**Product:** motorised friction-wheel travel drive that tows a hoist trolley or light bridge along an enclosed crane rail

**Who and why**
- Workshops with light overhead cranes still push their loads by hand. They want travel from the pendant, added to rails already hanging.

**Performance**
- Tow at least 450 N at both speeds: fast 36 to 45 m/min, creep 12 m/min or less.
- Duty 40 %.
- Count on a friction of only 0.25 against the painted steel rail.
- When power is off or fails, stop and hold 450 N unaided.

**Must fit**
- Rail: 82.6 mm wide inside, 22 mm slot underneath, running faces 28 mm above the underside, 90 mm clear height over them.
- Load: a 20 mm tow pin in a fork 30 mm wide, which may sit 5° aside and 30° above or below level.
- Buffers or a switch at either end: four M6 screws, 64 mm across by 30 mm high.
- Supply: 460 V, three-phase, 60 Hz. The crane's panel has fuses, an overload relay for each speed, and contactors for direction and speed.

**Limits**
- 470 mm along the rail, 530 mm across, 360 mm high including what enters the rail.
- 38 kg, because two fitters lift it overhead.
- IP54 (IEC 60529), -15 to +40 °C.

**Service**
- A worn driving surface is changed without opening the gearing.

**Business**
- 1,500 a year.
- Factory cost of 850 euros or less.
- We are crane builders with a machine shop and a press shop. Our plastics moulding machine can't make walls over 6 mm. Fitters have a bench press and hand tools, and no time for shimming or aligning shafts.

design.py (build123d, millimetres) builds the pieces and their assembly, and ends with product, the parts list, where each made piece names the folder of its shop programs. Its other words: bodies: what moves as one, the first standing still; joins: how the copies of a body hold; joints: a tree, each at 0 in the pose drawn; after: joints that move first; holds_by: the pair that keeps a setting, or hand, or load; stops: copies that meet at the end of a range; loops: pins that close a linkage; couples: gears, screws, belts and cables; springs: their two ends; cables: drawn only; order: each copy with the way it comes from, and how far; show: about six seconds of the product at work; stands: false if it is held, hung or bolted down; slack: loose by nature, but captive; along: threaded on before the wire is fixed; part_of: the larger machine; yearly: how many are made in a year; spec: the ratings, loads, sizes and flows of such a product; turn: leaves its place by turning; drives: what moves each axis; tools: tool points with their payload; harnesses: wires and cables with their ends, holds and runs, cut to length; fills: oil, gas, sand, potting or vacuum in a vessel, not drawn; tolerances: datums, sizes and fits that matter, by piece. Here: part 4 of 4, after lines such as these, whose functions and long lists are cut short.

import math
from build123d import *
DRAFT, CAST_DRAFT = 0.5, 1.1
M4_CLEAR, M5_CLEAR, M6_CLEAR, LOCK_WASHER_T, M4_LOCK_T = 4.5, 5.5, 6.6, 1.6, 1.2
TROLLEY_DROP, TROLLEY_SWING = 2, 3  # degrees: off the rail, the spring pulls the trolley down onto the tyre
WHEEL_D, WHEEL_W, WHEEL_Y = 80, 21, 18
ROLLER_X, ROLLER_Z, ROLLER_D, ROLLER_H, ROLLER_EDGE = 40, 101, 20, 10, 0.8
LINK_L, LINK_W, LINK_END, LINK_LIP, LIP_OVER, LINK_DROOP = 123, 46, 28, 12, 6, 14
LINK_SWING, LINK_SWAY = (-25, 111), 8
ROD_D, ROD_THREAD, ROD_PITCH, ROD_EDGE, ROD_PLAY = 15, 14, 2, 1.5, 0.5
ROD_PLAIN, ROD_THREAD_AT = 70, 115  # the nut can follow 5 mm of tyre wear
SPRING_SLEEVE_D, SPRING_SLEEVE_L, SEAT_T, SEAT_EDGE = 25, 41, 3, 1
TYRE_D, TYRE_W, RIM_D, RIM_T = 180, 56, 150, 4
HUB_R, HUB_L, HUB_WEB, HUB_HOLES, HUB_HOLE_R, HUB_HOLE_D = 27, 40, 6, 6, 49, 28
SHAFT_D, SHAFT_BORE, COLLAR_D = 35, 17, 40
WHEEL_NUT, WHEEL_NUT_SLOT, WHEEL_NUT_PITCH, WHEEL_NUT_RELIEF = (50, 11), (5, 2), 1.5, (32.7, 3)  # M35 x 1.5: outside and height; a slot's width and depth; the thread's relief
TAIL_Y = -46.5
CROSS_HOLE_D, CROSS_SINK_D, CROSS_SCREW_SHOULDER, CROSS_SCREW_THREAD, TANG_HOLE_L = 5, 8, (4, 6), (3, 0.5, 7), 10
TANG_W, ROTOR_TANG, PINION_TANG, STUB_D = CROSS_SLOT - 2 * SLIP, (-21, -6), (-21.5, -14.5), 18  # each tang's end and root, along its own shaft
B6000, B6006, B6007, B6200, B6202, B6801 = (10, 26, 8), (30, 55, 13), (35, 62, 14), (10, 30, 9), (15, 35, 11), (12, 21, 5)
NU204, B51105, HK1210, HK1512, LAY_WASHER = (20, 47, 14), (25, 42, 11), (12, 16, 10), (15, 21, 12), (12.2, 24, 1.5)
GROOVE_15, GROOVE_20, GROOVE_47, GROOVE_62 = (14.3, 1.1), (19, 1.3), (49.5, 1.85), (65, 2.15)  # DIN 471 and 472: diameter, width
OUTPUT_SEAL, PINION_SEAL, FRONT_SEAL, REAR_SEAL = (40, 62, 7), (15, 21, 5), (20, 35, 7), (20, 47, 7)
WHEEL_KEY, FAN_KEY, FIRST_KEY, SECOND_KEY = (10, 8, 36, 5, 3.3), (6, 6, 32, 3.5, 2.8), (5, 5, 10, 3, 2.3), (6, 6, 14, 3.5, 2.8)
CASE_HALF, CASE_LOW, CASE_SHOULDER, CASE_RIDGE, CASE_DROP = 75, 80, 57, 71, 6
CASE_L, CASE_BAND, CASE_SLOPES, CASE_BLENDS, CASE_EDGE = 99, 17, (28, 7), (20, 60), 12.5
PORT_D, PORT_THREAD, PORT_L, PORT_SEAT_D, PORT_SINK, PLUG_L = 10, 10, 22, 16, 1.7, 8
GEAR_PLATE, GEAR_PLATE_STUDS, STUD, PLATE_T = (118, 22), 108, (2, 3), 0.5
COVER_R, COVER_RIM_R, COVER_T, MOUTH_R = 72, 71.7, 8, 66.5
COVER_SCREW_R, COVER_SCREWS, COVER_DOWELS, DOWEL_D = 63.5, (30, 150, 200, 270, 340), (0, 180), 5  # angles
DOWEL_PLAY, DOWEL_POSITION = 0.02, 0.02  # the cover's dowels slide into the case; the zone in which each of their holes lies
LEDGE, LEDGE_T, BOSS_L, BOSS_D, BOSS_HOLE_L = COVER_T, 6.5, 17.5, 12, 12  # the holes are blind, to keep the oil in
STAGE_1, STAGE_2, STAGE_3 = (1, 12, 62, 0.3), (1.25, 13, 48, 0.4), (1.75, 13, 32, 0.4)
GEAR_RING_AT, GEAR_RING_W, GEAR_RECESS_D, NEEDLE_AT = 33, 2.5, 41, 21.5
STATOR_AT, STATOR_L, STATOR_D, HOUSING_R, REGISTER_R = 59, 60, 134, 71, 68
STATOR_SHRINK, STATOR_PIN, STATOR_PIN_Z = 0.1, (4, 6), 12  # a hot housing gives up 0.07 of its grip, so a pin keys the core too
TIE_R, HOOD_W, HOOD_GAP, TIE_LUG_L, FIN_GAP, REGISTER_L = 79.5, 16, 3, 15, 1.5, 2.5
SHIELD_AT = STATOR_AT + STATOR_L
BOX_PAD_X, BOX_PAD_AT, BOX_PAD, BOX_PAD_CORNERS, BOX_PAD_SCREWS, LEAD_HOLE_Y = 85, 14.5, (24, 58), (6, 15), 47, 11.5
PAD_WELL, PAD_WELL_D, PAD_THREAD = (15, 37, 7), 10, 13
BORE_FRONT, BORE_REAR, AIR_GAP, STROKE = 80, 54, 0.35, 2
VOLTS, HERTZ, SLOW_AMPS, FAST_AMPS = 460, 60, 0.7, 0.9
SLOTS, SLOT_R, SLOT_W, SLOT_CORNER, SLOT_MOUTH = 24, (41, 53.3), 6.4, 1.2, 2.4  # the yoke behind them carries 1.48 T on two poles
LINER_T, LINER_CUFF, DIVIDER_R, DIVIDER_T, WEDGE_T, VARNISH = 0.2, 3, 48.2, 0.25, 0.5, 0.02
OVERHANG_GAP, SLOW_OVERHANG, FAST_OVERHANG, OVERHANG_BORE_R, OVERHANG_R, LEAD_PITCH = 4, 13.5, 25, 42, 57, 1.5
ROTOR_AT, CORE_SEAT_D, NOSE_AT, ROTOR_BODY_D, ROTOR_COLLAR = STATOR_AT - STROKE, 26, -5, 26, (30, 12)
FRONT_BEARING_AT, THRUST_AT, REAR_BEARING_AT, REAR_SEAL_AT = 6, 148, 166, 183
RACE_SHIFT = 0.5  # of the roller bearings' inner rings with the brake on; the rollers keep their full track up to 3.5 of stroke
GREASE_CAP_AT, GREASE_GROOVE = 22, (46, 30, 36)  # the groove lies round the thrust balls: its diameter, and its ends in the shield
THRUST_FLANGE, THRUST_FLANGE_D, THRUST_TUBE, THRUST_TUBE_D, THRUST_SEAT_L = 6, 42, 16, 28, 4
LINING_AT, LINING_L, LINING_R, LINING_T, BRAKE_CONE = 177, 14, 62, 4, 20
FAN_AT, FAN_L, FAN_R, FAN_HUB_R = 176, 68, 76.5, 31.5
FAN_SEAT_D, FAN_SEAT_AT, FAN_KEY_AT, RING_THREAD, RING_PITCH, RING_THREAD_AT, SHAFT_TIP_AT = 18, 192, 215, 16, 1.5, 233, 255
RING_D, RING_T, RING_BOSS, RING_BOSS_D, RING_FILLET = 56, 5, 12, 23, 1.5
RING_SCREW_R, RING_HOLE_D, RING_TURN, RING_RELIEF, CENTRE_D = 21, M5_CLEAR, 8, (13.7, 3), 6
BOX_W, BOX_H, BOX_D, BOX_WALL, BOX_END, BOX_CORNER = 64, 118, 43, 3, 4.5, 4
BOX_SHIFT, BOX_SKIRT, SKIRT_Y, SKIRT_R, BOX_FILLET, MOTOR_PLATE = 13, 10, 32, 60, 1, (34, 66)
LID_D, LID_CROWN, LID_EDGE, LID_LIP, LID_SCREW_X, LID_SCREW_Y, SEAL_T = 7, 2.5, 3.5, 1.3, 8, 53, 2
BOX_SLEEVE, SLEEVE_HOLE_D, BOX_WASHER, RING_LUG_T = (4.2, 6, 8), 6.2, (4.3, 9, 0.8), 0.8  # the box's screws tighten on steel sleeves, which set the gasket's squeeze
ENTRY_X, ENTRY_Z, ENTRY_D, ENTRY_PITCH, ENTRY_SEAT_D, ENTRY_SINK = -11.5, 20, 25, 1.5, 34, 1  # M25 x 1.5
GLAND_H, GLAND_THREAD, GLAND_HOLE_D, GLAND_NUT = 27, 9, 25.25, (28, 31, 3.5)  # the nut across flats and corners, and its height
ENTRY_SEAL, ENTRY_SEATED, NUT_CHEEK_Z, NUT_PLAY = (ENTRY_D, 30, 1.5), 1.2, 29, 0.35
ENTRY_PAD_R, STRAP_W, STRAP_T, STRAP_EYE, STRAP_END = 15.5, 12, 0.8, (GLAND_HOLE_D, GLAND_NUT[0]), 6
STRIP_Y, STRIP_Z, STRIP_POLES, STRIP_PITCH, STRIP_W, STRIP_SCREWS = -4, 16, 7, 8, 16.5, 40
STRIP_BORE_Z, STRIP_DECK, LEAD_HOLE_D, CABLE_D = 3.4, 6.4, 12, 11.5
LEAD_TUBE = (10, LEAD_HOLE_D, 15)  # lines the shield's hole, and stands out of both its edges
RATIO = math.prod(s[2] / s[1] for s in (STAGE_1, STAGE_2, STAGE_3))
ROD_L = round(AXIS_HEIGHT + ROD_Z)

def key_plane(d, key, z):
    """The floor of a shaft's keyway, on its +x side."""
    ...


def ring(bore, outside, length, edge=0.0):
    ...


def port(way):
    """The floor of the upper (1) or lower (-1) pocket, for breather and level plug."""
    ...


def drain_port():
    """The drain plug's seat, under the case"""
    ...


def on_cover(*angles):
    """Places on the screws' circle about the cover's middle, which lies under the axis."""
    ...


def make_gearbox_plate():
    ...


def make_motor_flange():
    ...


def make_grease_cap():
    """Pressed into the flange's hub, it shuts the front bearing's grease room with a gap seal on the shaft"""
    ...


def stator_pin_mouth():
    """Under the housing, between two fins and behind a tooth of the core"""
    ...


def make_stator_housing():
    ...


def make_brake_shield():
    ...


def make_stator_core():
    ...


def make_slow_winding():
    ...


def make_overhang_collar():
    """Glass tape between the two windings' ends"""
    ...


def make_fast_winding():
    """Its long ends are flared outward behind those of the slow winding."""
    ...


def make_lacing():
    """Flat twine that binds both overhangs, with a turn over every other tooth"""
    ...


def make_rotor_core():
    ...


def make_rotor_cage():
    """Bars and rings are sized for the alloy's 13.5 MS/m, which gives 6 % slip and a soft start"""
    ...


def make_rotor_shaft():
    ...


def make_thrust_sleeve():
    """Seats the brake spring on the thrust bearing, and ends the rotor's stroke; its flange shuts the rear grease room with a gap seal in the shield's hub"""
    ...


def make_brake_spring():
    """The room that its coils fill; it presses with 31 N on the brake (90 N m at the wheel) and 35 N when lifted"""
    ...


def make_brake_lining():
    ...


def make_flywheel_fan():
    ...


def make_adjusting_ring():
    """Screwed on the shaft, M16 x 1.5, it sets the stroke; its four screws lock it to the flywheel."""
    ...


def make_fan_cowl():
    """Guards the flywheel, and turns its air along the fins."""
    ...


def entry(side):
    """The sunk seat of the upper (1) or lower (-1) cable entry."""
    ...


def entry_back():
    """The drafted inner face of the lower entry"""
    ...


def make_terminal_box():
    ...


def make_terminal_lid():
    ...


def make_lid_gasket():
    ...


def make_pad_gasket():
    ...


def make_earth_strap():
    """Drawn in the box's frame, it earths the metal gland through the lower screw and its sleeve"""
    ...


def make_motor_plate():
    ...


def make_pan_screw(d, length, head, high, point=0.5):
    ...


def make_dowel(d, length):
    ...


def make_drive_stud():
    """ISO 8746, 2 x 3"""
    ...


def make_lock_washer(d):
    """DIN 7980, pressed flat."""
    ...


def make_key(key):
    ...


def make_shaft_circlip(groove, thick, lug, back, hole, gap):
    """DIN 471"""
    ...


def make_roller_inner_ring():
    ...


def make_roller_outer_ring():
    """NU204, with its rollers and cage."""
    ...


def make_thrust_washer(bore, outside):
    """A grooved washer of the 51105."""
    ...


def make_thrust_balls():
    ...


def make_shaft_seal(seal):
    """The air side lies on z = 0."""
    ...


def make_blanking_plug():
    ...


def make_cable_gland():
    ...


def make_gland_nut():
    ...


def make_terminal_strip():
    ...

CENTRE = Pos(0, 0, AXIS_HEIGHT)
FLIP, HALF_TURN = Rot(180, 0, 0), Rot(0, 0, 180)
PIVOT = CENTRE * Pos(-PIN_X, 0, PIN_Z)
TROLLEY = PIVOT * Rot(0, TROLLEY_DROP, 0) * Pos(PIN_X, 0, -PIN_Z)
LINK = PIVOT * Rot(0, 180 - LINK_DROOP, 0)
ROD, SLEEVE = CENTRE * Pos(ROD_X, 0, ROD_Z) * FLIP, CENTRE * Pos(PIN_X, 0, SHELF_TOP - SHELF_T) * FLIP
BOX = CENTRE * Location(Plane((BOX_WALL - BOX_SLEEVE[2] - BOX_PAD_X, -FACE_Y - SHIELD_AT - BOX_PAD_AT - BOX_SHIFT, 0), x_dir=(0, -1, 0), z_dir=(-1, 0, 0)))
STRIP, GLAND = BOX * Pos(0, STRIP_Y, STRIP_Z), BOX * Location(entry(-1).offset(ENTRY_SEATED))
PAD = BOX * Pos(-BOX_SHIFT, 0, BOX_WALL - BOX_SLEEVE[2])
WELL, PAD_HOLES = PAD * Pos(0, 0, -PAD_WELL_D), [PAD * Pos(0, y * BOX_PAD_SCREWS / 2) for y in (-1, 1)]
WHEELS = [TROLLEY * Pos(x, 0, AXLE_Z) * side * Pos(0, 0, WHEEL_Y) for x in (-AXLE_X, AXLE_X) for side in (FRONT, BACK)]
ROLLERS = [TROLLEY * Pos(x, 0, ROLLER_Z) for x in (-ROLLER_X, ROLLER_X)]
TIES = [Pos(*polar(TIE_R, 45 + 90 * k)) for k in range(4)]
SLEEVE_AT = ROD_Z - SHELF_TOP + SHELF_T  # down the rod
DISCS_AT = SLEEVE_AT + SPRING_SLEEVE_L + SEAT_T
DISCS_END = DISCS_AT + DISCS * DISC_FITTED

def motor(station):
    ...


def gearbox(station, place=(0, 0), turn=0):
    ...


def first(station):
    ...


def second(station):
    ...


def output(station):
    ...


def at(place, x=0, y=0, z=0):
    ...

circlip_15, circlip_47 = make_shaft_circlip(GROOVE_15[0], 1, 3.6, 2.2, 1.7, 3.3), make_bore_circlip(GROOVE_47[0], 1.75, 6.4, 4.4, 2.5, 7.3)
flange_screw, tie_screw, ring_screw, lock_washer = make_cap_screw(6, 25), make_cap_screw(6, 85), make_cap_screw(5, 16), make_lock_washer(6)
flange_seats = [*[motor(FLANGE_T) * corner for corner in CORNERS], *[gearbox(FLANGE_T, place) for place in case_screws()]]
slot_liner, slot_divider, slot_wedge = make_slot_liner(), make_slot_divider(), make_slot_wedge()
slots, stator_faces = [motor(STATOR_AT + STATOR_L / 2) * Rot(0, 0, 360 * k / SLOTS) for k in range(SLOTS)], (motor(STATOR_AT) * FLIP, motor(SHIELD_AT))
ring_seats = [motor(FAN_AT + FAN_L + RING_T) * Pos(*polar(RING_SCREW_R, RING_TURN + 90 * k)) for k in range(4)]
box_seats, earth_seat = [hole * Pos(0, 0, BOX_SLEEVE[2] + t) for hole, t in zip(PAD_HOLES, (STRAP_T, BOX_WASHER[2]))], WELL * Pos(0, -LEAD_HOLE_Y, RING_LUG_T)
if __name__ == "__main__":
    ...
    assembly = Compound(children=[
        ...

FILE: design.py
        gearbox(CASE_L, (0, -CASE_DROP)) * make_gearbox_plate(),  # Gearbox plate-1
        *[gearbox(CASE_L + PLATE_T, (x * GEAR_PLATE_STUDS / 2, -CASE_DROP)) * make_drive_stud() for x in (-1, 1)],  # Drive stud
        *[seat * lock_washer for seat in flange_seats],  # Lock washer
        *[seat * Pos(0, 0, LOCK_WASHER_T) * flange_screw for seat in flange_seats],  # Flange screw
        motor(0) * make_motor_flange(),  # Motor flange-1
        motor(STATOR_AT) * make_stator_housing(),  # Stator housing-1
        motor(SHIELD_AT) * make_brake_shield(),  # Brake shield-1
        *[motor(SHIELD_AT + TIE_LUG_L) * tie * lock_washer for tie in TIES],  # Lock washer
        *[motor(SHIELD_AT + TIE_LUG_L + LOCK_WASHER_T) * tie * tie_screw for tie in TIES],  # Tie screw
        motor(STATOR_AT) * make_stator_core(),  # Stator core-1
        motor(STATOR_AT) * Location(stator_pin_mouth()) * FLIP * make_dowel(*STATOR_PIN),  # Stator pin-1
        motor(STATOR_AT) * make_slow_winding(),  # Slow winding-1

        motor(STATOR_AT) * make_fast_winding(),  # Fast winding-1
        *[slot * slot_liner for slot in slots],  # Slot liner
        *[slot * Pos(DIVIDER_R, 0) * Rot(0, 90, 0) * slot_divider for slot in slots],  # Slot divider
        *[slot * Pos(SLOT_R[0], 0) * Rot(0, 90, 0) * slot_wedge for slot in slots],  # Slot wedge
        *[face * make_overhang_collar() for face in stator_faces],  # Overhang collar
        *[face * make_lacing() for face in stator_faces],  # Lacing
        motor(0) * make_rotor_shaft(),  # Rotor shaft-1
        motor(ROTOR_AT) * make_rotor_core(),  # Rotor core-1
        motor(ROTOR_AT) * make_rotor_cage(),  # Rotor cage-1
        motor(NOSE_AT + 0.5) * make_shaft_seal(FRONT_SEAL),  # Front seal-1
        motor(REAR_SEAL_AT + REAR_SEAL[2]) * FLIP * make_shaft_seal(REAR_SEAL),  # Rear seal-1
        *[motor(station) * make_roller_outer_ring() for station in (FRONT_BEARING_AT, REAR_BEARING_AT)],  # Roller bearing outer
        *[motor(station - RACE_SHIFT) * make_roller_inner_ring() for station in (FRONT_BEARING_AT, REAR_BEARING_AT)],  # Roller bearing inner
        *[motor(station + NU204[2] + 0.05) * circlip_47 for station in (FRONT_BEARING_AT, REAR_BEARING_AT)],  # Circlip 47
        motor(GREASE_CAP_AT) * make_grease_cap(),  # Grease cap-1
        motor(REAR_BEARING_AT - RACE_SHIFT - GROOVE_20[1] + 0.05) * make_shaft_circlip(GROOVE_20[0], 1.2, 4, 2.6, 2, 3.8),  # Circlip 20-1
        motor(ROTOR_AT + STATOR_L) * make_brake_spring(),  # Brake spring-1
        motor(THRUST_AT) * make_thrust_sleeve(),  # Thrust sleeve-1
        motor(THRUST_AT) * make_thrust_washer(B51105[0], B51105[1] - 0.2),  # Thrust bearing shaft washer-1
        motor(THRUST_AT + B51105[2] / 2) * make_thrust_balls(),  # Thrust bearing balls-1
        motor(THRUST_AT + B51105[2]) * FLIP * make_thrust_washer(B51105[0] + 1, B51105[1]),  # Thrust bearing housing washer-1
        motor(LINING_AT) * make_brake_lining(),  # Brake lining-1
        motor(FAN_AT) * make_flywheel_fan(),  # Flywheel fan-1
        motor(0) * Location(key_plane(FAN_SEAT_D, FAN_KEY, FAN_KEY_AT)) * make_key(FAN_KEY),  # Fan key-1
        motor(FAN_AT + FAN_L) * make_adjusting_ring(),  # Adjusting ring-1
        *[seat * make_lock_washer(5) for seat in ring_seats],  # Ring washer
        *[seat * Pos(0, 0, LOCK_WASHER_T) * ring_screw for seat in ring_seats],  # Ring screw
        motor(SHIELD_AT) * make_fan_cowl(),  # Fan cowl-1
        WELL * Pos(0, LEAD_HOLE_Y, 1 - LEAD_TUBE[2]) * ring(*LEAD_TUBE),  # Lead tube-1
        PAD * make_pad_gasket(),  # Pad gasket-1
        BOX * make_terminal_box(),  # Terminal box-1
        *[hole * ring(*BOX_SLEEVE) for hole in PAD_HOLES],  # Box sleeve
        BOX * make_earth_strap(),  # Earth strap-1
        PAD_HOLES[1] * Pos(0, 0, BOX_SLEEVE[2]) * ring(*BOX_WASHER),  # Box washer-1
        *[seat * make_lock_washer(4) for seat in (*box_seats, earth_seat)],  # Small lock washer
        *[seat * Pos(0, 0, M4_LOCK_T) * make_pan_screw(4, 20, 8, 3.1) for seat in box_seats],  # Box screw
        earth_seat * Pos(0, 0, M4_LOCK_T) * make_pan_screw(4, 10, 8, 3.1),  # Earth screw-1
        STRIP * make_terminal_strip(),  # Terminal strip-1
        *[STRIP * Pos(x * STRIP_SCREWS / 2, 0, STRIP_DECK) * make_pan_screw(2.2, 13, 4.2, 1.8, 1.8) for x in (-1, 1)],  # Strip screw
        *[BOX * Location(entry(side)) * ring(*ENTRY_SEAL) for side in (1, -1)],  # Entry seal
        BOX * Location(entry(1).offset(ENTRY_SEATED)) * make_blanking_plug(),  # Blanking plug-1
        GLAND * make_cable_gland(),  # Cable gland-1
        GLAND * Pos(0, 0, GLAND_H - 18) * ring(CABLE_D, 17.8, 18),  # Gland seal-1
        BOX * Location(entry_back()) * FLIP * Pos(0, 0, STRAP_T) * make_gland_nut(),  # Gland nut-1
        BOX * Pos(0, 0, BOX_D) * make_lid_gasket(),  # Lid gasket-1
        BOX * Pos(0, 0, BOX_D) * make_terminal_lid(),  # Terminal lid-1
        *[BOX * Pos(LID_SCREW_X, y, BOX_D + LID_D - BOX_WALL) * make_pan_screw(3.5, 16, 6.6, 2.9, 2.8) for y in (-LID_SCREW_Y, LID_SCREW_Y)],  # Lid screw
        BOX * Pos(BOX_W / 2, 0, BOX_D) * Rot(0, 90 + DRAFT, 0) * Pos(BOX_D / 2, 0, 0) * make_motor_plate(),  # Motor plate-1
    ])


def copies(name, *numbers):
    return [f"{name}-{k}" for k in numbers]


def thread(male, d, pitch, start, end, planes=(Plane.XY,)):
    return [{"male": male, "d": d, "pitch": pitch, "from": at(plane.location, z=start), "to": at(plane.location, z=end)} for plane in planes]


def put(names, way=None, travel=40, **more):
    return {"put": [names] if isinstance(names, str) else names, **({"from": way, "travel": travel} if way else {}), **more}


def rings(name, k=1):
    return [f"{name} outer-{k}", f"{name} inner-{k}"]


def outward(place):
    """The way in which a place's +x points."""
    return [round(v, 4) for v in place.x_axis.direction]


BLUE, BLACK, OLIVE, CREAM, PAPER = "#3a78a8 paint", "#2b2725 paint", "#6e6553 paint", "#e3d8a0 plastic", "#e6dcc3 plastic"
MADE = {
    "Cradle": ("ductile iron", BLUE),
    "Web plate": ("structural steel S355", BLACK),  # webs and legs are cut from its cold-forming strip, S355MC, which bends to half its thickness
    "Right leg": ("structural steel S355", BLACK),
    "Left leg": ("structural steel S355", BLACK),
    "Axle": ("structural steel S355", BLACK),
    "Guide roller": ("steel C45", "blackened steel"),
    "Running wheel": ("PA6 cast", CREAM),
    "Wheel cap": ("PP", "#80604c plastic"),
    "Link half": ("steel DC01", "#3d3833 paint"),
    "Ball bush": ("free-cutting steel 11SMnPb30", "zinc steel"),
    "Pivot pin": ("steel C45", "blackened steel"),
    "Rod pin": ("steel C45", "blackened steel"),
    "Pivot sleeve": ("PA6", CREAM),
    "Rod eye": ("structural steel S355", BLUE),
    "Spring rod": ("structural steel S355", "blackened steel"),
    "Spring sleeve": ("mild steel S235", BLUE),
    "Upper seat": ("alloy steel 42CrMo4", "blackened steel"),
    "Lower seat": ("steel C45", "blackened steel"),
    "Tyre": ("rubber PU", "black rubber"),
    "Wheel hub": ("ductile iron", BLACK),
    "Hollow shaft": ("alloy steel 42CrMo4", "ground steel"),
    "Gear case": ("cast iron", BLUE),
    "Gear cover": ("aluminium A356", "aluminium"),
    "Coupling cross": ("phosphor bronze", "bronze"),
    "Shaft spacer": ("mild steel S235", "bright steel"),
    "Output gear": ("case-hardening steel 16MnCr5", "ground steel"),
    "Second layshaft": ("case-hardening steel 16MnCr5", "ground steel"),
    "Second gear": ("case-hardening steel 16MnCr5", "ground steel"),
    "First layshaft": ("case-hardening steel 16MnCr5", "ground steel"),
    "First gear": ("case-hardening steel 16MnCr5", "ground steel"),
    "Pinion shaft": ("case-hardening steel 16MnCr5", "ground steel"),
    "Gearbox plate": ("aluminium 5052-H32", "aluminium"),
    "Motor flange": ("cast iron", BLUE),
    "Stator housing": ("aluminium A380", BLUE),
    "Brake shield": ("aluminium A356", BLUE),
    "Stator core": ("electrical steel M400-50A", "dark grey steel"),
    "Slow winding": ("copper winding", "copper"),
    "Fast winding": ("copper winding", "copper"),
    "Slot liner": ("polyester film", "white plastic"),
    "Slot divider": ("aramid paper", PAPER),
    "Slot wedge": ("aramid paper", PAPER),
    "Overhang collar": ("insulation winding", PAPER),
    "Rotor shaft": ("steel C45", "ground steel"),
    "Rotor core": ("electrical steel M400-50A", "dark grey steel"),
    "Rotor cage": ("aluminium A380", "aluminium"),
    "Brake spring": ("spring steel", "spring steel"),
    "Thrust sleeve": ("steel C45", "bright steel"),
    "Brake lining": ("bakelite", "#4a4038 plastic"),  # the friction grade of phenolic, filled with fibre and mineral
    "Flywheel fan": ("cast iron", "#b9573a paint"),
    "Adjusting ring": ("mild steel S235", OLIVE),
    "Pad gasket": ("rubber NBR", "black rubber"),
    "Terminal box": ("PC-ABS V0", "#3a6cc8 plastic"),
    "Lid gasket": ("foam", "black rubber"),
    "Terminal lid": ("PC-ABS V0", "#3a6cc8 plastic"),
    "Motor plate": ("aluminium 5052-H32", "aluminium"),
    "Earth strap": ("brass C260", "tin-plated"),
    "Grease cap": ("aluminium 6061-T6", "aluminium"),
    "Fan cowl": ("PP", CREAM),
}
STANDARD = {
    "Cover dowel": "ISO2338 5x16", "Torque dowel": "ISO2338 5x12", "Plain washer": "ISO7089 M20", "Spring nut": "ISO7040 M14",
    "Flange screw": "ISO4762 M6x25", "Tie screw": "ISO4762 M6x85", "Ring screw": "ISO4762 M5x16", "Cover screw": "ISO10642 M5x16",
    "Box screw": "ISO7045 M4x20", "Box washer": "ISO7089 M4", "Earth screw": "ISO7045 M4x10", "Strip screw": "TAPPING 2.2x13", "Lid screw": "TAPPING 3.5x16",
    # wheel, tail and input bearings are sealed and greased (2RS); the gearbox's are open and run in its oil
    **{f"{name} bearing {part}": f"BEARING {number}" for part in ("outer", "inner")
       for name, number in (("Wheel", 6202), ("Tail", 6006), ("Input", 6801), ("Main", 6007), ("Second", 6200), ("Layshaft", 6000))},
}
CLIP, KEY, SEAL, RACE = ("spring steel", "blackened spring steel"), ("steel C45", "bright steel"), ("rubber", "black rubber"), ("bearing steel 100Cr6", "ground steel")
UNITS = {
    "Circlip 15": ("shaft circlip DIN 471 15 x 1, groove 14.3 x 1.1", *CLIP, 0.72),
    "Circlip 20": ("shaft circlip DIN 471 20 x 1.2, groove 19 x 1.3", *CLIP, 1.3),
    "Circlip 47": ("bore circlip DIN 472 47 x 1.75, groove 49.5 x 1.85", *CLIP, 6.5),
    "Circlip 62": ("bore circlip DIN 472 62 x 2, groove 65 x 2.15", *CLIP, 12),
    "Spiral ring": ("spiral retaining ring for a 21 mm bore, 1 thick, groove 22 x 1.1", *CLIP, 0.9),
    "Shaft ring": ("spiral retaining ring for a 12 mm shaft, 1 thick, groove 11.3 x 1.1", *CLIP, 0.45),
    "Gear ring": ("spiral retaining ring for a 34 mm shaft, 1.2 thick, groove 32.3 x 1.3", *CLIP, 2.5),
    "Snap ring": ("flat-wire snap ring for a 36 mm bore, 1.2 thick, groove 37.2 x 1.3", *CLIP, 2.2),
    "Long spring pin": ("slotted spring pin ISO 8752 5 x 35, heavy duty, 17.54 kN", *CLIP, 3.2),
    "Short spring pin": ("slotted spring pin ISO 8752 5 x 28, heavy duty, 17.54 kN", *CLIP, 2.6),
    # the column's rate falls as it is pressed, to 110 N/mm on the rail; the figure here is that at the start
    "Disc springs": ("16 disc springs DIN 2093 B, 35.5 x 18.3 x 1.25, 1699 N, in series, free length 36, 205 N/mm", "spring steel", "blackened spring steel", 114),
    "Roller pin": ("hardened dowel pin 6 h6 x 20, steel, ground", *RACE, 4.4),
    "Roller bush": ("flanged composite bush 6 x 8 x 4, flange 12", "mild steel strip with sintered bronze and PTFE lining", "tin-plated steel", 1.13),
    "Pin washer": ("washer for pins DIN 1440, 20 x 32 x 4", "mild steel S235", "blackened steel", 15),
    "Lock washer": ("spring lock washer M6, DIN 7980, square section, 6.1 x 9.9 x 1.6", "zinc steel", BLUE, 0.5),
    "Ring washer": ("spring lock washer M5, DIN 7980, square section, 5.1 x 8.8 x 1.6", "zinc steel", OLIVE, 0.4),
    "Small lock washer": ("spring lock washer M4, DIN 7980, square section, 4.1 x 7 x 1.2", "zinc steel", "zinc steel", 0.25),
    "Box sleeve": ("plain spacer sleeve, steel, 4.2 x 6 x 8", "mild steel", "zinc steel", 0.9),
    "Drive stud": ("grooved pin 2 x 3, round head, steel, ISO 8746", "mild steel", "zinc steel", 0.15),
    "Stator pin": ("grooved pin 4 x 6, steel, DIN 1473", "mild steel", "zinc steel", 0.6),
    "Wheel key": ("parallel key DIN6885 A 10 x 8 x 36, steel C45", *KEY, 21),
    "Fan key": ("parallel key DIN6885 A 6 x 6 x 32, steel C45", *KEY, 8.7),
    "First key": ("parallel key DIN6885 A 5 x 5 x 10, steel C45", *KEY, 1.7),
    "Second key": ("parallel key DIN6885 A 6 x 6 x 14, steel C45", *KEY, 3.6),
    "Wheel nut": ("self-locking slotted nut GUK M35 x 1.5, 50 x 11", "steel C45", "zinc steel", 70),
    "Cross screw": ("shoulder screw 4 x 6, M3, 12.9", "alloy steel 12.9", "blackened steel", 1.7),  # set with medium threadlocker
    "Output seal": ("rotary shaft seal 40 x 62 x 7, type A, nbr", *SEAL, 27),
    "Pinion seal": ("rotary shaft seal 15 x 21 x 5, type A, nbr", *SEAL, 2),
    "Front seal": ("rotary shaft seal 20 x 35 x 7, type A, nbr", *SEAL, 10),
    "Rear seal": ("rotary shaft seal 20 x 47 x 7, type A, nbr", *SEAL, 19),
    "Needle bearing": ("drawn cup needle bearing HK1512, 15 x 21 x 12", *RACE, 11),
    "Layshaft needle bearing": ("drawn cup needle bearing HK1210, 12 x 16 x 10", *RACE, 4.6),
    "Layshaft washer": ("composite thrust washer 12 x 24 x 1.5", "mild steel strip with sintered bronze and PTFE lining", "tin-plated steel", 3.8),
    "Roller bearing outer": ("cylindrical roller bearing NU204, 20 x 47 x 14, 25 kN, clearance C3", *RACE, 85),
    "Roller bearing inner": ("cylindrical roller bearing NU204, 20 x 47 x 14, 25 kN, clearance C3", *RACE, 25),
    "Thrust bearing shaft washer": ("thrust ball bearing 51105, 25 x 42 x 11", *RACE, 23),
    "Thrust bearing housing washer": ("thrust ball bearing 51105, 25 x 42 x 11", *RACE, 22),
    "Thrust bearing balls": ("thrust ball bearing 51105, 25 x 42 x 11", *RACE, 15),
    "Sealing ring": ("flat sealing ring DIN 7603 10 x 14 x 1, copper, for M10", "copper", "copper", 0.6),
    "Breather": ("gearbox breather valve M10x1, steel, with a hexagon of 10 on its head", "free-cutting steel 11SMnPb30", "#d0403c paint", 22),
    **dict.fromkeys(("Level plug", "Drain plug"), ("screw plug DIN908 M10x1, steel, hexagon socket 5", "mild steel S235", "zinc steel", 7.3)),
    "Blanking plug": ("blanking plug M25 x 1.5, IP54", "PA6", "#eee8d2 plastic", 5),
    "Cable gland": ("brass cable gland M25 x 1.5 with seal for 9 to 13 mm, IP68", "brass", "nickel-plated", 70),
    "Gland seal": ("brass cable gland M25 x 1.5 with seal for 9 to 13 mm, IP68", *SEAL, 3),
    "Gland nut": ("brass lock nut M25 x 1.5, 28 across flats, 3.5 thick", "brass", "nickel-plated", 6),
    "Entry seal": ("flat sealing ring for M25 cable entries, 25 x 30 x 1.5, nbr", *SEAL, 0.4),
    "Lead tube": ("insulating tube, silicone, 10 x 12, 15 long", "silicone", "white rubber", 0.6),
    "Lacing": ("polyester lacing twine, flat braid 2 x 0.4", "twine", "white plastic", 1.2),
    "Terminal strip": ("terminal strip, 7 poles, 2.5 mm2, 600 V, 20 A", "PA6", "white plastic", 15),
}
THREADS = {
    "Spring rod": thread(True, ROD_THREAD, ROD_PITCH, ROD_THREAD_AT + ROD_PITCH, ROD_L),
    "Rotor shaft": thread(True, RING_THREAD, RING_PITCH, RING_THREAD_AT + RING_RELIEF[1], SHAFT_TIP_AT), "Adjusting ring": thread(False, RING_THREAD, RING_PITCH, 0, RING_BOSS),
    **dict.fromkeys(("Breather", "Level plug", "Drain plug"), thread(True, PORT_D, 1, 0, -PLUG_L)),
    "Blanking plug": thread(True, ENTRY_D, ENTRY_PITCH, 0, -8), "Cable gland": thread(True, ENTRY_D, ENTRY_PITCH, 0, -GLAND_THREAD),
    "Hollow shaft": thread(True, SHAFT_D, WHEEL_NUT_PITCH, TAIL_Y + B6006[2], -(HUB_L + WHEEL_NUT_RELIEF[1]) / 2), "Wheel nut": thread(False, SHAFT_D, WHEEL_NUT_PITCH, 0, WHEEL_NUT[1]),
    "Pinion shaft": thread(False, *CROSS_SCREW_THREAD[:2], PINION_TANG[0], PINION_TANG[0] + TANG_HOLE_L - 1), "Cross screw": thread(True, *CROSS_SCREW_THREAD[:2], -1.5, -CROSS_SCREW_THREAD[2]),
    "Gland nut": thread(False, ENTRY_D, ENTRY_PITCH, 0, GLAND_NUT[2]),
    "Gear case": thread(False, PORT_D, 1, 0, -PLUG_L, (port(1), port(-1), drain_port())),
    "Terminal box": thread(False, ENTRY_D, ENTRY_PITCH, 0, ENTRY_SINK - BOX_END, (entry(1),)),
}
pieces = {
    **{name: {"folder": name.lower().replace(" ", "_"), "material": material, "finish": finish} for name, (material, finish) in MADE.items()},
    **{name: {"bought": size} for name, size in STANDARD.items()},
    **{name: dict(zip(("bought", "material", "finish", "grams"), unit)) for name, unit in UNITS.items()},
}
for piece, planned in THREADS.items():
    pieces[piece]["threads"] = planned
for piece in (name for name in UNITS if name.startswith(("Circlip", "Spiral ring", "Shaft ring", "Gear ring", "Snap ring", "Lacing"))):
    pieces[piece]["flexible"] = True
pieces["Flange screw"]["finish"], pieces["Ring screw"]["finish"] = BLUE, OLIVE  # painted with what they hold
for piece in ("Tie screw", "Spring nut"):
    pieces[piece]["finish"] = "blackened steel"

FOUR, UP, DOWN, TO_MOTOR, TO_GEARBOX, TO_LINK = (1, 2, 3, 4), [0, 0, 1], [0, 0, -1], [0, -1, 0], [0, 1, 0], [-1, 0, 0]
WHEEL_SIDES, EVERY_SLOT = list(zip(FOUR, (TO_MOTOR, TO_GEARBOX) * 2)), range(1, SLOTS + 1)
ROLLER_UP = outward(TROLLEY * Rot(0, -90, 0))
WATTS, MOTOR_RPM, WHEEL_TORQUE, PULL = 370, 3380, 45, 500
# net, colour and amps of the supply's cores, by the strip's poles
CORES = [*[(f"{number}{phase}", "black", amps) for number, amps in ((1, SLOW_AMPS), (2, FAST_AMPS)) for phase in "UVW"], ("PE", "green-yellow", 0)]


def strip_end(pole, side):
    """Wire ends about a pole, on the strip's upper (1) or lower (-1) side; their ferrules are crimped after threading."""
    return {"on": "Terminal strip-1", "by": "ferrule", "at": at(STRIP, (pole - (STRIP_POLES + 1) / 2) * STRIP_PITCH, side * STRIP_W / 2, STRIP_BORE_Z),
            "out": [0, 0, side], "row": TO_MOTOR, "pitch": STRIP_PITCH, "fitted_in_place": True}


def winding_leads(speed, number, amps, aside, length, loop):
    """A winding's three leads, in one sleeve: through the lead tube, aside from its middle, and in a loop to the strip."""
    overhang = math.sqrt(OVERHANG_R**2 - (LEAD_HOLE_Y - LEAD_PITCH) ** 2) - BOX_PAD_X + PAD_WELL_D
    return {"name": f"{speed} leads", "after": "Strip screw-2",
            "ends": {"winding": {"on": f"{speed} winding-1", "by": "lead", "at": at(WELL, aside, LEAD_HOLE_Y, overhang), "out": TO_LINK, "row": UP, "pitch": LEAD_PITCH},
                     "strip": strip_end(3 * number - 1, 1)},
            "runs": [{"via": ["winding", length, at(BOX, aside - BOX_SHIFT, LEAD_HOLE_Y + 1, 0), at(BOX, aside - BOX_SHIFT, 22, 8), at(BOX, *loop, 15), "strip"], "cover": "sleeve"}],
            "wires": [[f"{number}{phase}", f"winding.{k}", f"strip.{k}", f"0.5 mm2 PTFE {colour}", amps] for k, phase, colour in zip(FOUR, "UVW", ("black", "brown", "grey"))]}


product = {
    "name": "Friction-wheel travel drive for an enclosed crane rail",
    "yearly": 1500,
    "part_of": "light overhead crane",
    "stands": False,  # it hangs overhead in the rail by its four wheels
    "pieces": pieces,
    "bodies": {
        "housing": ["Cradle-1"],
        "trolley": [*[c for name in ("Web plate", "Right leg", "Left leg", "Axle", "Roller pin") for c in copies(name, 1, 2)],
                    *copies("Wheel bearing inner", *FOUR), *copies("Circlip 15", *FOUR)],
        "rod pin": ["Rod pin-1", *copies("Short spring pin", 1, 2)],
        **{f"wheel {k}": [f"Running wheel-{k}", f"Wheel cap-{k}", f"Wheel bearing outer-{k}", f"Snap ring-{k}"] for k in FOUR},
        **{f"roller {k}": [f"Guide roller-{k}", *copies("Roller bush", 2 * k - 1, 2 * k)] for k in (1, 2)},
        "link": copies("Link half", 1, 2),
        "tow ball": ["Ball bush-2"],
        "rod": ["Rod eye-1", "Spring rod-1", "Lower seat-1", "Spring nut-1"],
        "drive wheel": ["Tyre-1", "Wheel hub-1", "Hollow shaft-1", "Wheel key-1", "Wheel nut-1", "Tail bearing inner-1", "Main bearing inner-1", "Pinion seal-1",
                        "Needle bearing-1", "Input bearing outer-1", *copies("Spiral ring", 1, 2), "Shaft spacer-1", "Output gear-1", "Gear ring-1"],
        "second layshaft": ["Second layshaft-1", "Second gear-1", "Second key-1", "Second bearing inner-1"],
        "first layshaft": ["First layshaft-1", "First gear-1", "First key-1", "Layshaft bearing inner-1"],
        "pinion": ["Pinion shaft-1", "Input bearing inner-1", "Shaft ring-1", "Coupling cross-1", "Cross screw-1"],
        "thrust ring": ["Thrust sleeve-1", "Thrust bearing shaft washer-1", "Thrust bearing balls-1", "Brake spring-1"],
        "rotor": ["Rotor shaft-1", "Rotor core-1", "Rotor cage-1", *copies("Roller bearing inner", 1, 2), "Flywheel fan-1", "Fan key-1",
                  "Circlip 20-1", "Adjusting ring-1", *copies("Ring washer", *FOUR), *copies("Ring screw", *FOUR)],
    },
    "joins": [
        # spot welds; a seam also closes each end of the webs, and a 3 mm fillet joins each leg's crank to the web's foot over all its 28 mm, with a 10 mm return up the outer end; no bead is drawn
        ["Web plate-1", "Web plate-2", "weld"], ["Link half-1", "Link half-2", "weld"],
        *[[f"{leg} leg-{k}", f"Web plate-{k}", "weld"] for leg in ("Right", "Left") for k in (1, 2)],
        # fillet welds
        *[[f"Axle-{a}", f"Web plate-{k}", "weld"] for a in (1, 2) for k in (1, 2)], ["Spring rod-1", "Rod eye-1", "weld"],
        *[[f"Wheel bearing outer-{k}", f"Running wheel-{k}", "press"] for k in FOUR],
        *[[f"Wheel cap-{k}", f"Running wheel-{k}", "snap"] for k in FOUR],
        *[[f"Roller bush-{k}", f"Guide roller-{(k + 1) // 2}", "press"] for k in FOUR],
        *[[f"Long spring pin-{k}", "Pivot pin-1", "press"] for k in (1, 2)],
        *[[f"Short spring pin-{k}", "Rod pin-1", "press"] for k in (1, 2)],
        ["Spring sleeve-1", "Cradle-1", "press"], ["Upper seat-1", "Spring sleeve-1", "press"], ["Tyre-1", "Wheel hub-1", "overmould"],
        # the stator housing and the rotor core are heated and shrunk on
        *[[copy, "Hollow shaft-1", "press"] for copy in ("Main bearing inner-1", "Tail bearing inner-1", "Needle bearing-1", "Pinion seal-1")],
        ["Output seal-1", "Gear cover-1", "press"], *[[copy, "Gear cover-1", "press"] for copy in ("Torque dowel-1", *copies("Cover dowel", 1, 2), *copies("Layshaft needle bearing", 1, 2))],
        ["Input bearing inner-1", "Pinion shaft-1", "press"],
        *[[copy, "First layshaft-1", "press"] for copy in ("First gear-1", "Layshaft bearing inner-1")],
        *[[copy, "Second layshaft-1", "press"] for copy in ("Second gear-1", "Second bearing inner-1")],
        *[[f"Drive stud-{k}", "Gear case-1", "press"] for k in (1, 2)],
        ["Stator core-1", "Stator housing-1", "press"], ["Stator pin-1", "Stator housing-1", "press"],
        # the glue is the varnish in which the wound stator is dipped
        *[[f"Slot {name}-{k}", f"{other}-1", "glue"] for k in EVERY_SLOT
          for name, other in (("liner", "Stator core"), ("liner", "Slow winding"), ("liner", "Fast winding"), ("divider", "Slow winding"), ("wedge", "Fast winding"))],
        *[[f"{name}-{k}", f"{speed} winding-1", how] for k in (1, 2) for speed in ("Slow", "Fast") for name, how in (("Overhang collar", "glue"), ("Lacing", "tie"))],
        ["Rotor cage-1", "Rotor core-1", "overmould"],  # die cast into the core's slots
        *[[copy, "Rotor shaft-1", "press"] for copy in ("Rotor core-1", *copies("Roller bearing inner", 1, 2))],
        ["Thrust bearing shaft washer-1", "Thrust sleeve-1", "press"],
        ["Front seal-1", "Motor flange-1", "press"], ["Grease cap-1", "Motor flange-1", "press"], ["Rear seal-1", "Brake shield-1", "press"],
        ["Brake lining-1", "Brake shield-1", "glue"], ["Lead tube-1", "Brake shield-1", "glue"], ["Motor plate-1", "Terminal box-1", "glue"],
        ["Fan cowl-1", "Brake shield-1", "snap"],
    ],
    "tolerances": {piece: {"features": [{"at": [round(x, 3), round(y, 3), z], "size": "H7", "position": DOWEL_POSITION} for x, y in on_cover(*COVER_DOWELS)]}
                   for piece, z in (("Gear cover", COVER_T / 2), ("Gear case", LEDGE + BOSS_HOLE_L / 2))},
    "joints": [
        {"name": "travel", "type": "hinge", "on": "housing", "moves": "drive wheel", "at": at(CENTRE), "axis": TO_GEARBOX},
        {"name": "second stage", "type": "hinge", "on": "housing", "moves": "second layshaft", "at": at(second(0)), "axis": TO_GEARBOX},
        {"name": "first stage", "type": "hinge", "on": "housing", "moves": "first layshaft", "at": at(first(0)), "axis": TO_GEARBOX},
        {"name": "input", "type": "hinge", "on": "drive wheel", "moves": "pinion", "at": at(gearbox(NEEDLE_AT)), "axis": TO_GEARBOX},
        # the rotor turns and slides in its roller bearings, and its spring drags the thrust ring round, whose balls follow at half the speed
        {"name": "motor", "type": "hinge", "on": "housing", "moves": "thrust ring", "at": at(motor(THRUST_AT)), "axis": TO_GEARBOX},
        {"name": "brake lift", "type": "slide", "on": "thrust ring", "moves": "rotor", "at": at(motor(THRUST_AT)), "axis": TO_MOTOR, "range": [0, STROKE],
         "holds_by": "load"},  # the cone's magnetic pull lifts it against the spring: at standstill about 50 N on two poles (40 at 10 % under voltage) and 80 on eight, running 150 and 190
        {"name": "pressure", "type": "hinge", "on": "housing", "moves": "trolley", "at": at(PIVOT), "axis": TO_MOTOR, "range": [0, TROLLEY_SWING]},
        {"name": "rod pin turn", "type": "hinge", "on": "trolley", "moves": "rod pin", "at": at(ROD), "axis": TO_MOTOR},
        {"name": "rod swing", "type": "hinge", "on": "trolley", "moves": "rod", "at": at(ROD), "axis": TO_MOTOR},
        {"name": "link", "type": "ball", "on": "housing", "moves": "link", "at": at(PIVOT), "axis": TO_GEARBOX, "holds_by": "load",
         "range": {"tilt": [-LINK_SWAY, LINK_SWAY], "lean": [-LINK_SWAY, LINK_SWAY], "turn": list(LINK_SWING)}},  # it swings freely; the towed trolley carries its far end
        {"name": "tow eye", "type": "ball", "on": "link", "moves": "tow ball", "at": at(LINK, LINK_L), "axis": TO_GEARBOX, "range": [-LINK_SWAY, LINK_SWAY], "slack": True},
        *[{"name": f"wheel {k} turn", "type": "hinge", "on": "trolley", "moves": f"wheel {k}", "at": at(place), "axis": TO_GEARBOX} for k, place in zip(FOUR, WHEELS)],
        *[{"name": f"roller {k} turn", "type": "hinge", "on": "trolley", "moves": f"roller {k}", "at": at(place), "axis": ROLLER_UP} for k, place in zip(FOUR, ROLLERS)],
    ],
    "loops": [{"between": ["rod", "housing"], "type": "slot", "at": at(ROD, z=SLEEVE_AT + SPRING_SLEEVE_L / 2), "axis": TO_MOTOR, "along": UP}],
    "stops": [
        {"joint": "brake lift", "at": 0, "between": ["Flywheel fan-1", "Brake lining-1"]},
        {"joint": "brake lift", "at": STROKE, "between": ["Rotor shaft-1", "Thrust sleeve-1"]},
        {"joint": "pressure", "at": 0, "between": ["Web plate-1", "Tyre-1"]},  # only off the rail
        {"joint": "pressure", "at": TROLLEY_SWING, "between": ["Lower seat-1", "Spring sleeve-1"]},
    ],
    "couples": [
        {"follows": "second stage", "drive": "travel", "ratio": -STAGE_3[2] / STAGE_3[1], "between": ["Second layshaft-1", "Output gear-1"]},
        {"follows": "first stage", "drive": "second stage", "ratio": -STAGE_2[2] / STAGE_2[1], "between": ["First layshaft-1", "Second gear-1"]},
        # the pinion's turns count from the hollow shaft that carries it, which turns the other way
        {"follows": "input", "drive": "first stage", "ratio": -STAGE_1[2] / STAGE_1[1] * (RATIO + 1) / RATIO, "between": ["Pinion shaft-1", "First gear-1"]},
        {"follows": "motor", "drive": "input", "ratio": RATIO / (RATIO + 1), "between": ["Rotor shaft-1", "Coupling cross-1"]},
    ],
    "springs": [
        {"copy": "Disc springs-1", "from": ["housing", at(ROD, z=DISCS_AT)], "to": ["rod", at(ROD, z=DISCS_END)]},
        {"copy": "Brake spring-1", "from": ["rotor", at(motor(ROTOR_AT + STATOR_L))], "to": ["thrust ring", at(motor(THRUST_AT - THRUST_FLANGE))]},
    ],
    "drives": [
        # the figures are the two-pole winding's, for 40 m/min; the eight-pole one creeps at 10 m/min
        {"joint": "travel", "by": ["Stator core-1", "Rotor core-1"], "rated": WHEEL_TORQUE, "peak": 105, "speed": round(6 * MOTOR_RPM / RATIO), "brake": True},
    ],
    "tools": [{"on": "Ball bush-2", "at": at(LINK, LINK_L), "payload_kg": 0}],  # it tows; other trolleys carry the load
    "fills": [
        {"in": "Gear case-1", "of": "mineral oil", "litres": 0.47},  # measured in at the breather's port with the level plug shut, as that lies right under it; a surplus is let off there afterwards
        # the motor's two bearing rooms and the coupling are packed at assembly
        *[{"in": room, "of": "lithium grease", "litres": litres} for room, litres in (("Motor flange-1", 0.006), ("Brake shield-1", 0.012), ("Hollow shaft-1", 0.002))],
    ],
    # One supply: 460 V three-phase, 60 Hz, from the crane's panel, which has the fuses, an overload relay for each winding, and the contactors that reverse and pole-change.
    # Poles 1 to 3 feed the eight-pole winding (0.7 A), 4 to 6 the two-pole one (0.9 A); both are in star. The brake has no coil.
    "harnesses": [
        winding_leads("Slow", 1, SLOW_AMPS, -2.5, 90, (-19, 31)),
        winding_leads("Fast", 2, FAST_AMPS, 2.5, 95, (-2, 33)),
        {"name": "Earth lead", "after": "Strip screw-2",
         "ends": {"earth": {"on": "Earth screw-1", "by": "ring M4", "at": at(WELL, y=-LEAD_HOLE_Y), "out": UP, "row": TO_LINK, "after": "Earth screw-1"},
                  "strip": strip_end(STRIP_POLES, 1)},
         "runs": [["earth", 90, at(BOX, -BOX_SHIFT, 9, 0), at(BOX, -6, 14, 8), at(BOX, 8, 26, 8), at(BOX, 19, 30, 15), "strip"]],
         "wires": [["PE", "earth.1", "strip.1", "1.5 mm2 PTFE green-yellow"]]},
        {"name": "Supply", "after": "Gland seal-1",
         "ends": {"crane": {"by": "open", "at": at(GLAND, z=GLAND_H + 2), "out": UP},
                  "jacket": {"by": "strip", "at": at(GLAND, z=-GLAND_THREAD - 1), "along": UP},
                  "strip": strip_end((STRIP_POLES + 1) / 2, -1)},
         "holds": {"gland": {"by": "Gland seal-1", "at": at(GLAND, z=GLAND_H - 9), "along": UP}},
         "runs": [["crane", 11, "gland", 28, "jacket", 39, "strip"]],
         "cables": [{"kind": "7x1.5 cable", "d": CABLE_D, "from": "crane", "to": "jacket",
                     "cores": [[net, str(pole), str(pole), colour, amps] for pole, (net, colour, amps) in enumerate(CORES, 1)]}],
         "wires": [[net, f"jacket.{pole}", f"strip.{pole}", f"1.5 mm2 {colour}", amps] for pole, (net, colour, amps) in enumerate(CORES, 1)]},
    ],

    "order": [
        {"group": "trolley", "steps": [
            *[{"group": f"side {k}", "steps": [put(f"Web plate-{k}"), put([f"Right leg-{k}", f"Left leg-{k}"], side)]} for k, side in WHEEL_SIDES[:2]],
            put("@side 2"),
            *[step for k in (1, 2) for step in (
                {"group": f"roller {k}", "steps": [put(f"Guide roller-{k}"), put(f"Roller bush-{2 * k - 1}", ROLLER_UP), put(f"Roller bush-{2 * k}", [-v for v in ROLLER_UP]),
                                                   put(f"Roller pin-{k}", ROLLER_UP)]}, put(f"@roller {k}", TO_MOTOR))],
            put("@side 1", TO_MOTOR),
            put(copies("Axle", 1, 2), TO_MOTOR, 80),
            *[step for k, side in WHEEL_SIDES for step in (
                {"group": f"wheel {k}", "steps": [put(f"Running wheel-{k}"), put(rings("Wheel bearing", k), side), put(f"Snap ring-{k}", side)]},
                put(f"@wheel {k}", side), put(f"Circlip 15-{k}", side), put(f"Wheel cap-{k}", side))],
            {"group": "rod", "steps": [put("Rod eye-1"), put("Spring rod-1", DOWN)]},
            put("@rod", DOWN, 60), put("Rod pin-1", TO_MOTOR, 80), put(copies("Short spring pin", 1, 2), DOWN),
        ]},
        {"group": "link", "steps": [put("Link half-2"), put(copies("Ball bush", 1, 2), TO_MOTOR), put("Link half-1", TO_MOTOR)]},
        {"group": "drive wheel", "steps": [put("Wheel hub-1"), put("Tyre-1", in_place="poured")]},
        {"group": "gearbox", "steps": [
            put("Gear cover-1"), put(copies("Layshaft needle bearing", 1, 2), TO_GEARBOX), put(rings("Main bearing"), TO_MOTOR), put("Circlip 62-1", TO_MOTOR), put("Output seal-1", TO_MOTOR),
            {"group": "hollow shaft", "steps": [put("Hollow shaft-1"), put("Wheel key-1", outward(output(0)))]},
            put("@hollow shaft", TO_MOTOR, 80),  # a tube through the cover's throat backs the main bearing's inner ring
            put("Shaft spacer-1", TO_GEARBOX, 50), put(copies("Layshaft washer", 1, 2), TO_GEARBOX), put("Output gear-1", TO_GEARBOX), put("Gear ring-1", TO_GEARBOX),
            put("Pinion seal-1", TO_GEARBOX), put("Needle bearing-1", TO_GEARBOX), put("Spiral ring-1", TO_GEARBOX),
            put("Pinion shaft-1", TO_GEARBOX, 120), put(rings("Input bearing"), TO_MOTOR, 50), put("Shaft ring-1", TO_MOTOR), put("Spiral ring-2", TO_MOTOR),
            put("Coupling cross-1", TO_MOTOR), put("Cross screw-1", TO_MOTOR),
            # the layshafts slide into their needle cups, and stand on their washers while the rear bearings are pressed on by their inner rings
            {"group": "second layshaft", "steps": [put("Second layshaft-1"), put("Second key-1", outward(second(0))), put("Second gear-1", TO_GEARBOX, 50)]},
            put("@second layshaft", TO_GEARBOX, 80),
            {"group": "first layshaft", "steps": [put("First layshaft-1"), put("First key-1", outward(first(0))), put("First gear-1", TO_GEARBOX)]},
            put("@first layshaft", TO_GEARBOX, 80), put(rings("Layshaft bearing"), TO_GEARBOX), put(rings("Second bearing"), TO_GEARBOX),
            put(copies("Cover dowel", 1, 2), TO_GEARBOX, 80), put("Torque dowel-1", TO_MOTOR), put("Gear case-1", TO_GEARBOX, 80), put(copies("Cover screw", *FOUR, 5), TO_MOTOR),
            put("Sealing ring-1", UP, 60), put("Breather-1", UP, 70), put("Sealing ring-2", DOWN, 60), put("Level plug-1", DOWN, 70),
            put("Sealing ring-3", DOWN), put("Drain plug-1", DOWN), put("Gearbox plate-1", TO_GEARBOX), put(copies("Drive stud", 1, 2), TO_GEARBOX),
        ]},
        {"group": "motor", "steps": [
            put("Stator housing-1"), put("Stator pin-1", outward(motor(0) * Location(stator_pin_mouth()) * Rot(0, -90, 0))),
            {"group": "stator", "steps": [  # the coils are wound on formers and drawn into the slots
                put("Stator core-1"), put(copies("Slot liner", *EVERY_SLOT), TO_MOTOR, 70), put("Slow winding-1", in_place="wound"), put(copies("Slot divider", *EVERY_SLOT), TO_MOTOR, 85),
                put("Overhang collar-1", TO_GEARBOX, 20), put("Overhang collar-2", TO_MOTOR, 20), put("Fast winding-1", in_place="wound"),
                put(copies("Slot wedge", *EVERY_SLOT), TO_MOTOR, 95), put(copies("Lacing", 1, 2), in_place="tied")]},
            put("@stator", TO_MOTOR, 100),
            {"group": "brake shield", "steps": [
                put("Brake shield-1"), put("Brake lining-1", TO_MOTOR), put("Lead tube-1", TO_LINK), put("Roller bearing outer-2", TO_MOTOR), put("Circlip 47-2", TO_MOTOR)]},
            put("@brake shield", TO_MOTOR),
            {"group": "rotor", "steps": [
                put("Rotor core-1"), put("Rotor cage-1", TO_MOTOR, 80),  # the cage is die cast into the core
                put("Rotor shaft-1", TO_GEARBOX, 220),  # only now is the cone ground, true to the journals, and the rotor balanced
                put("Roller bearing inner-1", TO_GEARBOX, 50), put("Brake spring-1", TO_MOTOR, 150), put("Thrust sleeve-1", TO_MOTOR, 140),
                *[put(f"Thrust bearing {part}-1", TO_MOTOR, 120) for part in ("shaft washer", "balls", "housing washer")],
                put("Circlip 20-1", TO_MOTOR, 100), put("Roller bearing inner-2", TO_MOTOR, 100)]},
            put("@rotor", TO_GEARBOX, 240),
            {"group": "motor flange", "steps": [
                put("Motor flange-1"), put("Front seal-1", TO_GEARBOX), put("Roller bearing outer-1", TO_MOTOR, 70), put("Circlip 47-1", TO_MOTOR, 60), put("Grease cap-1", TO_MOTOR, 60)]},
            put("@motor flange", TO_GEARBOX, 260), put(copies("Lock washer", 9, 10, 11, 12), TO_MOTOR, 70), put(copies("Tie screw", *FOUR), TO_MOTOR, 150),
            put("Rear seal-1", TO_MOTOR, 80), put("Fan key-1", outward(motor(0))), put("Flywheel fan-1", TO_MOTOR, 90), put("Adjusting ring-1", TO_MOTOR),
            put(copies("Ring washer", *FOUR), TO_MOTOR), put(copies("Ring screw", *FOUR), TO_MOTOR),
            put("Small lock washer-3", TO_LINK), put("Earth screw-1", TO_LINK), put("Pad gasket-1", TO_LINK), put("Terminal box-1", TO_LINK), put(copies("Box sleeve", 1, 2), TO_LINK, 70),
            put(["Earth strap-1", "Box washer-1"], TO_LINK, 70), put(copies("Small lock washer", 1, 2), TO_LINK, 70), put(copies("Box screw", 1, 2), TO_LINK, 70),
            put("Terminal strip-1", TO_LINK, 50), put(copies("Strip screw", 1, 2), TO_LINK, 50), put("Entry seal-1", UP), put("Blanking plug-1", UP),
            put("Gland nut-1", path=[[0, 0, 8], [-50, 0, 0]]), put("Entry seal-2", DOWN), put(["Cable gland-1", "Gland seal-1"], DOWN),
            put("Lid gasket-1", TO_LINK), put("Terminal lid-1", TO_LINK), put(copies("Lid screw", 1, 2), TO_LINK), put("Motor plate-1", TO_MOTOR), put("Fan cowl-1", TO_MOTOR, 140),
        ]},
        put("Cradle-1"), put("Spring sleeve-1", DOWN, 60), put("@drive wheel", UP, 180), put("@gearbox", TO_GEARBOX, 130),
        # the flange screws take the usual 10 N m: each corner of a flange bears on an arm of the cradle's land
        put(copies("Lock washer", 5, 6, 7, 8), TO_GEARBOX, 100), put(copies("Flange screw", 5, 6, 7, 8), TO_GEARBOX, 120),
        put("Wheel nut-1", TO_MOTOR), put(rings("Tail bearing"), TO_MOTOR), put("@motor", TO_MOTOR),  # bearing seat and spigot guide it before its tang meets the cross
        *[put(copies(name, *pair), path=[[0, -back, 0], [0, 0, lift]]) for name, back in (("Lock washer", 10), ("Flange screw", 26)) for pair, lift in (((1, 2), 50), ((3, 4), -50))],
        put(copies("Pivot sleeve", 1, 2), UP, 50), put("@trolley", UP, 220), put("@link", TO_LINK, 80), put(copies("Pin washer", 2, 3), UP, 50),
        put("Pivot pin-1", TO_GEARBOX, 140), put("Plain washer-1", TO_MOTOR, 20), put("Pin washer-1", TO_GEARBOX, 20), put(copies("Long spring pin", 1, 2), UP, 60),
        *[put(f"{name}-1", DOWN, 130) for name in ("Upper seat", "Disc springs", "Lower seat", "Spring nut")],
    ],
    "show": [
        {"move": {"pressure": TROLLEY_DROP, "link.turn": 80}, "seconds": 1},
        {"move": {"link.turn": LINK_DROOP, "brake lift": STROKE}, "seconds": 0.8},
        {"move": {"travel": 360, **{f"wheel {k} turn": -360 * TYRE_D / WHEEL_D for k in FOUR}, **{f"roller {k} turn": 360 * TYRE_D / ROLLER_D for k in (1, 2)}}, "seconds": 4, "steady": True},
        {"move": {"brake lift": 0}, "seconds": 0.3},
    ],
    "spec": {"grams": 30000, "volts": VOLTS, "watts": WATTS, "ip": 54, "size": [421, 477, 322],
             "mates": [["Terminal box-1", "M25x1.5"], ["Gear case-1", "M10x1"], ["Hollow shaft-1", "keyed shaft 35"], ["Wheel hub-1", "keyed hub 35"],
                       ["Rotor shaft-1", "keyed shaft 18"], ["Flywheel fan-1", "keyed hub 18"], ["Gear cover-1", "housing seat 6007"], ["Motor flange-1", "housing seat 6006"]],
             "work": [{"drive": "motor", "by": "motor", "out": "travel", "travel": round(360 / RATIO, 1), "newtons": 1000 * WHEEL_TORQUE, "rated": round(9550 * WATTS / MOTOR_RPM)}],
             "loads": [{"joint": "travel", "newton_metres": WHEEL_TORQUE}, {"on": "Ball bush-2", "newtons": PULL, "way": outward(LINK), "at": at(LINK, LINK_L)}]},
}
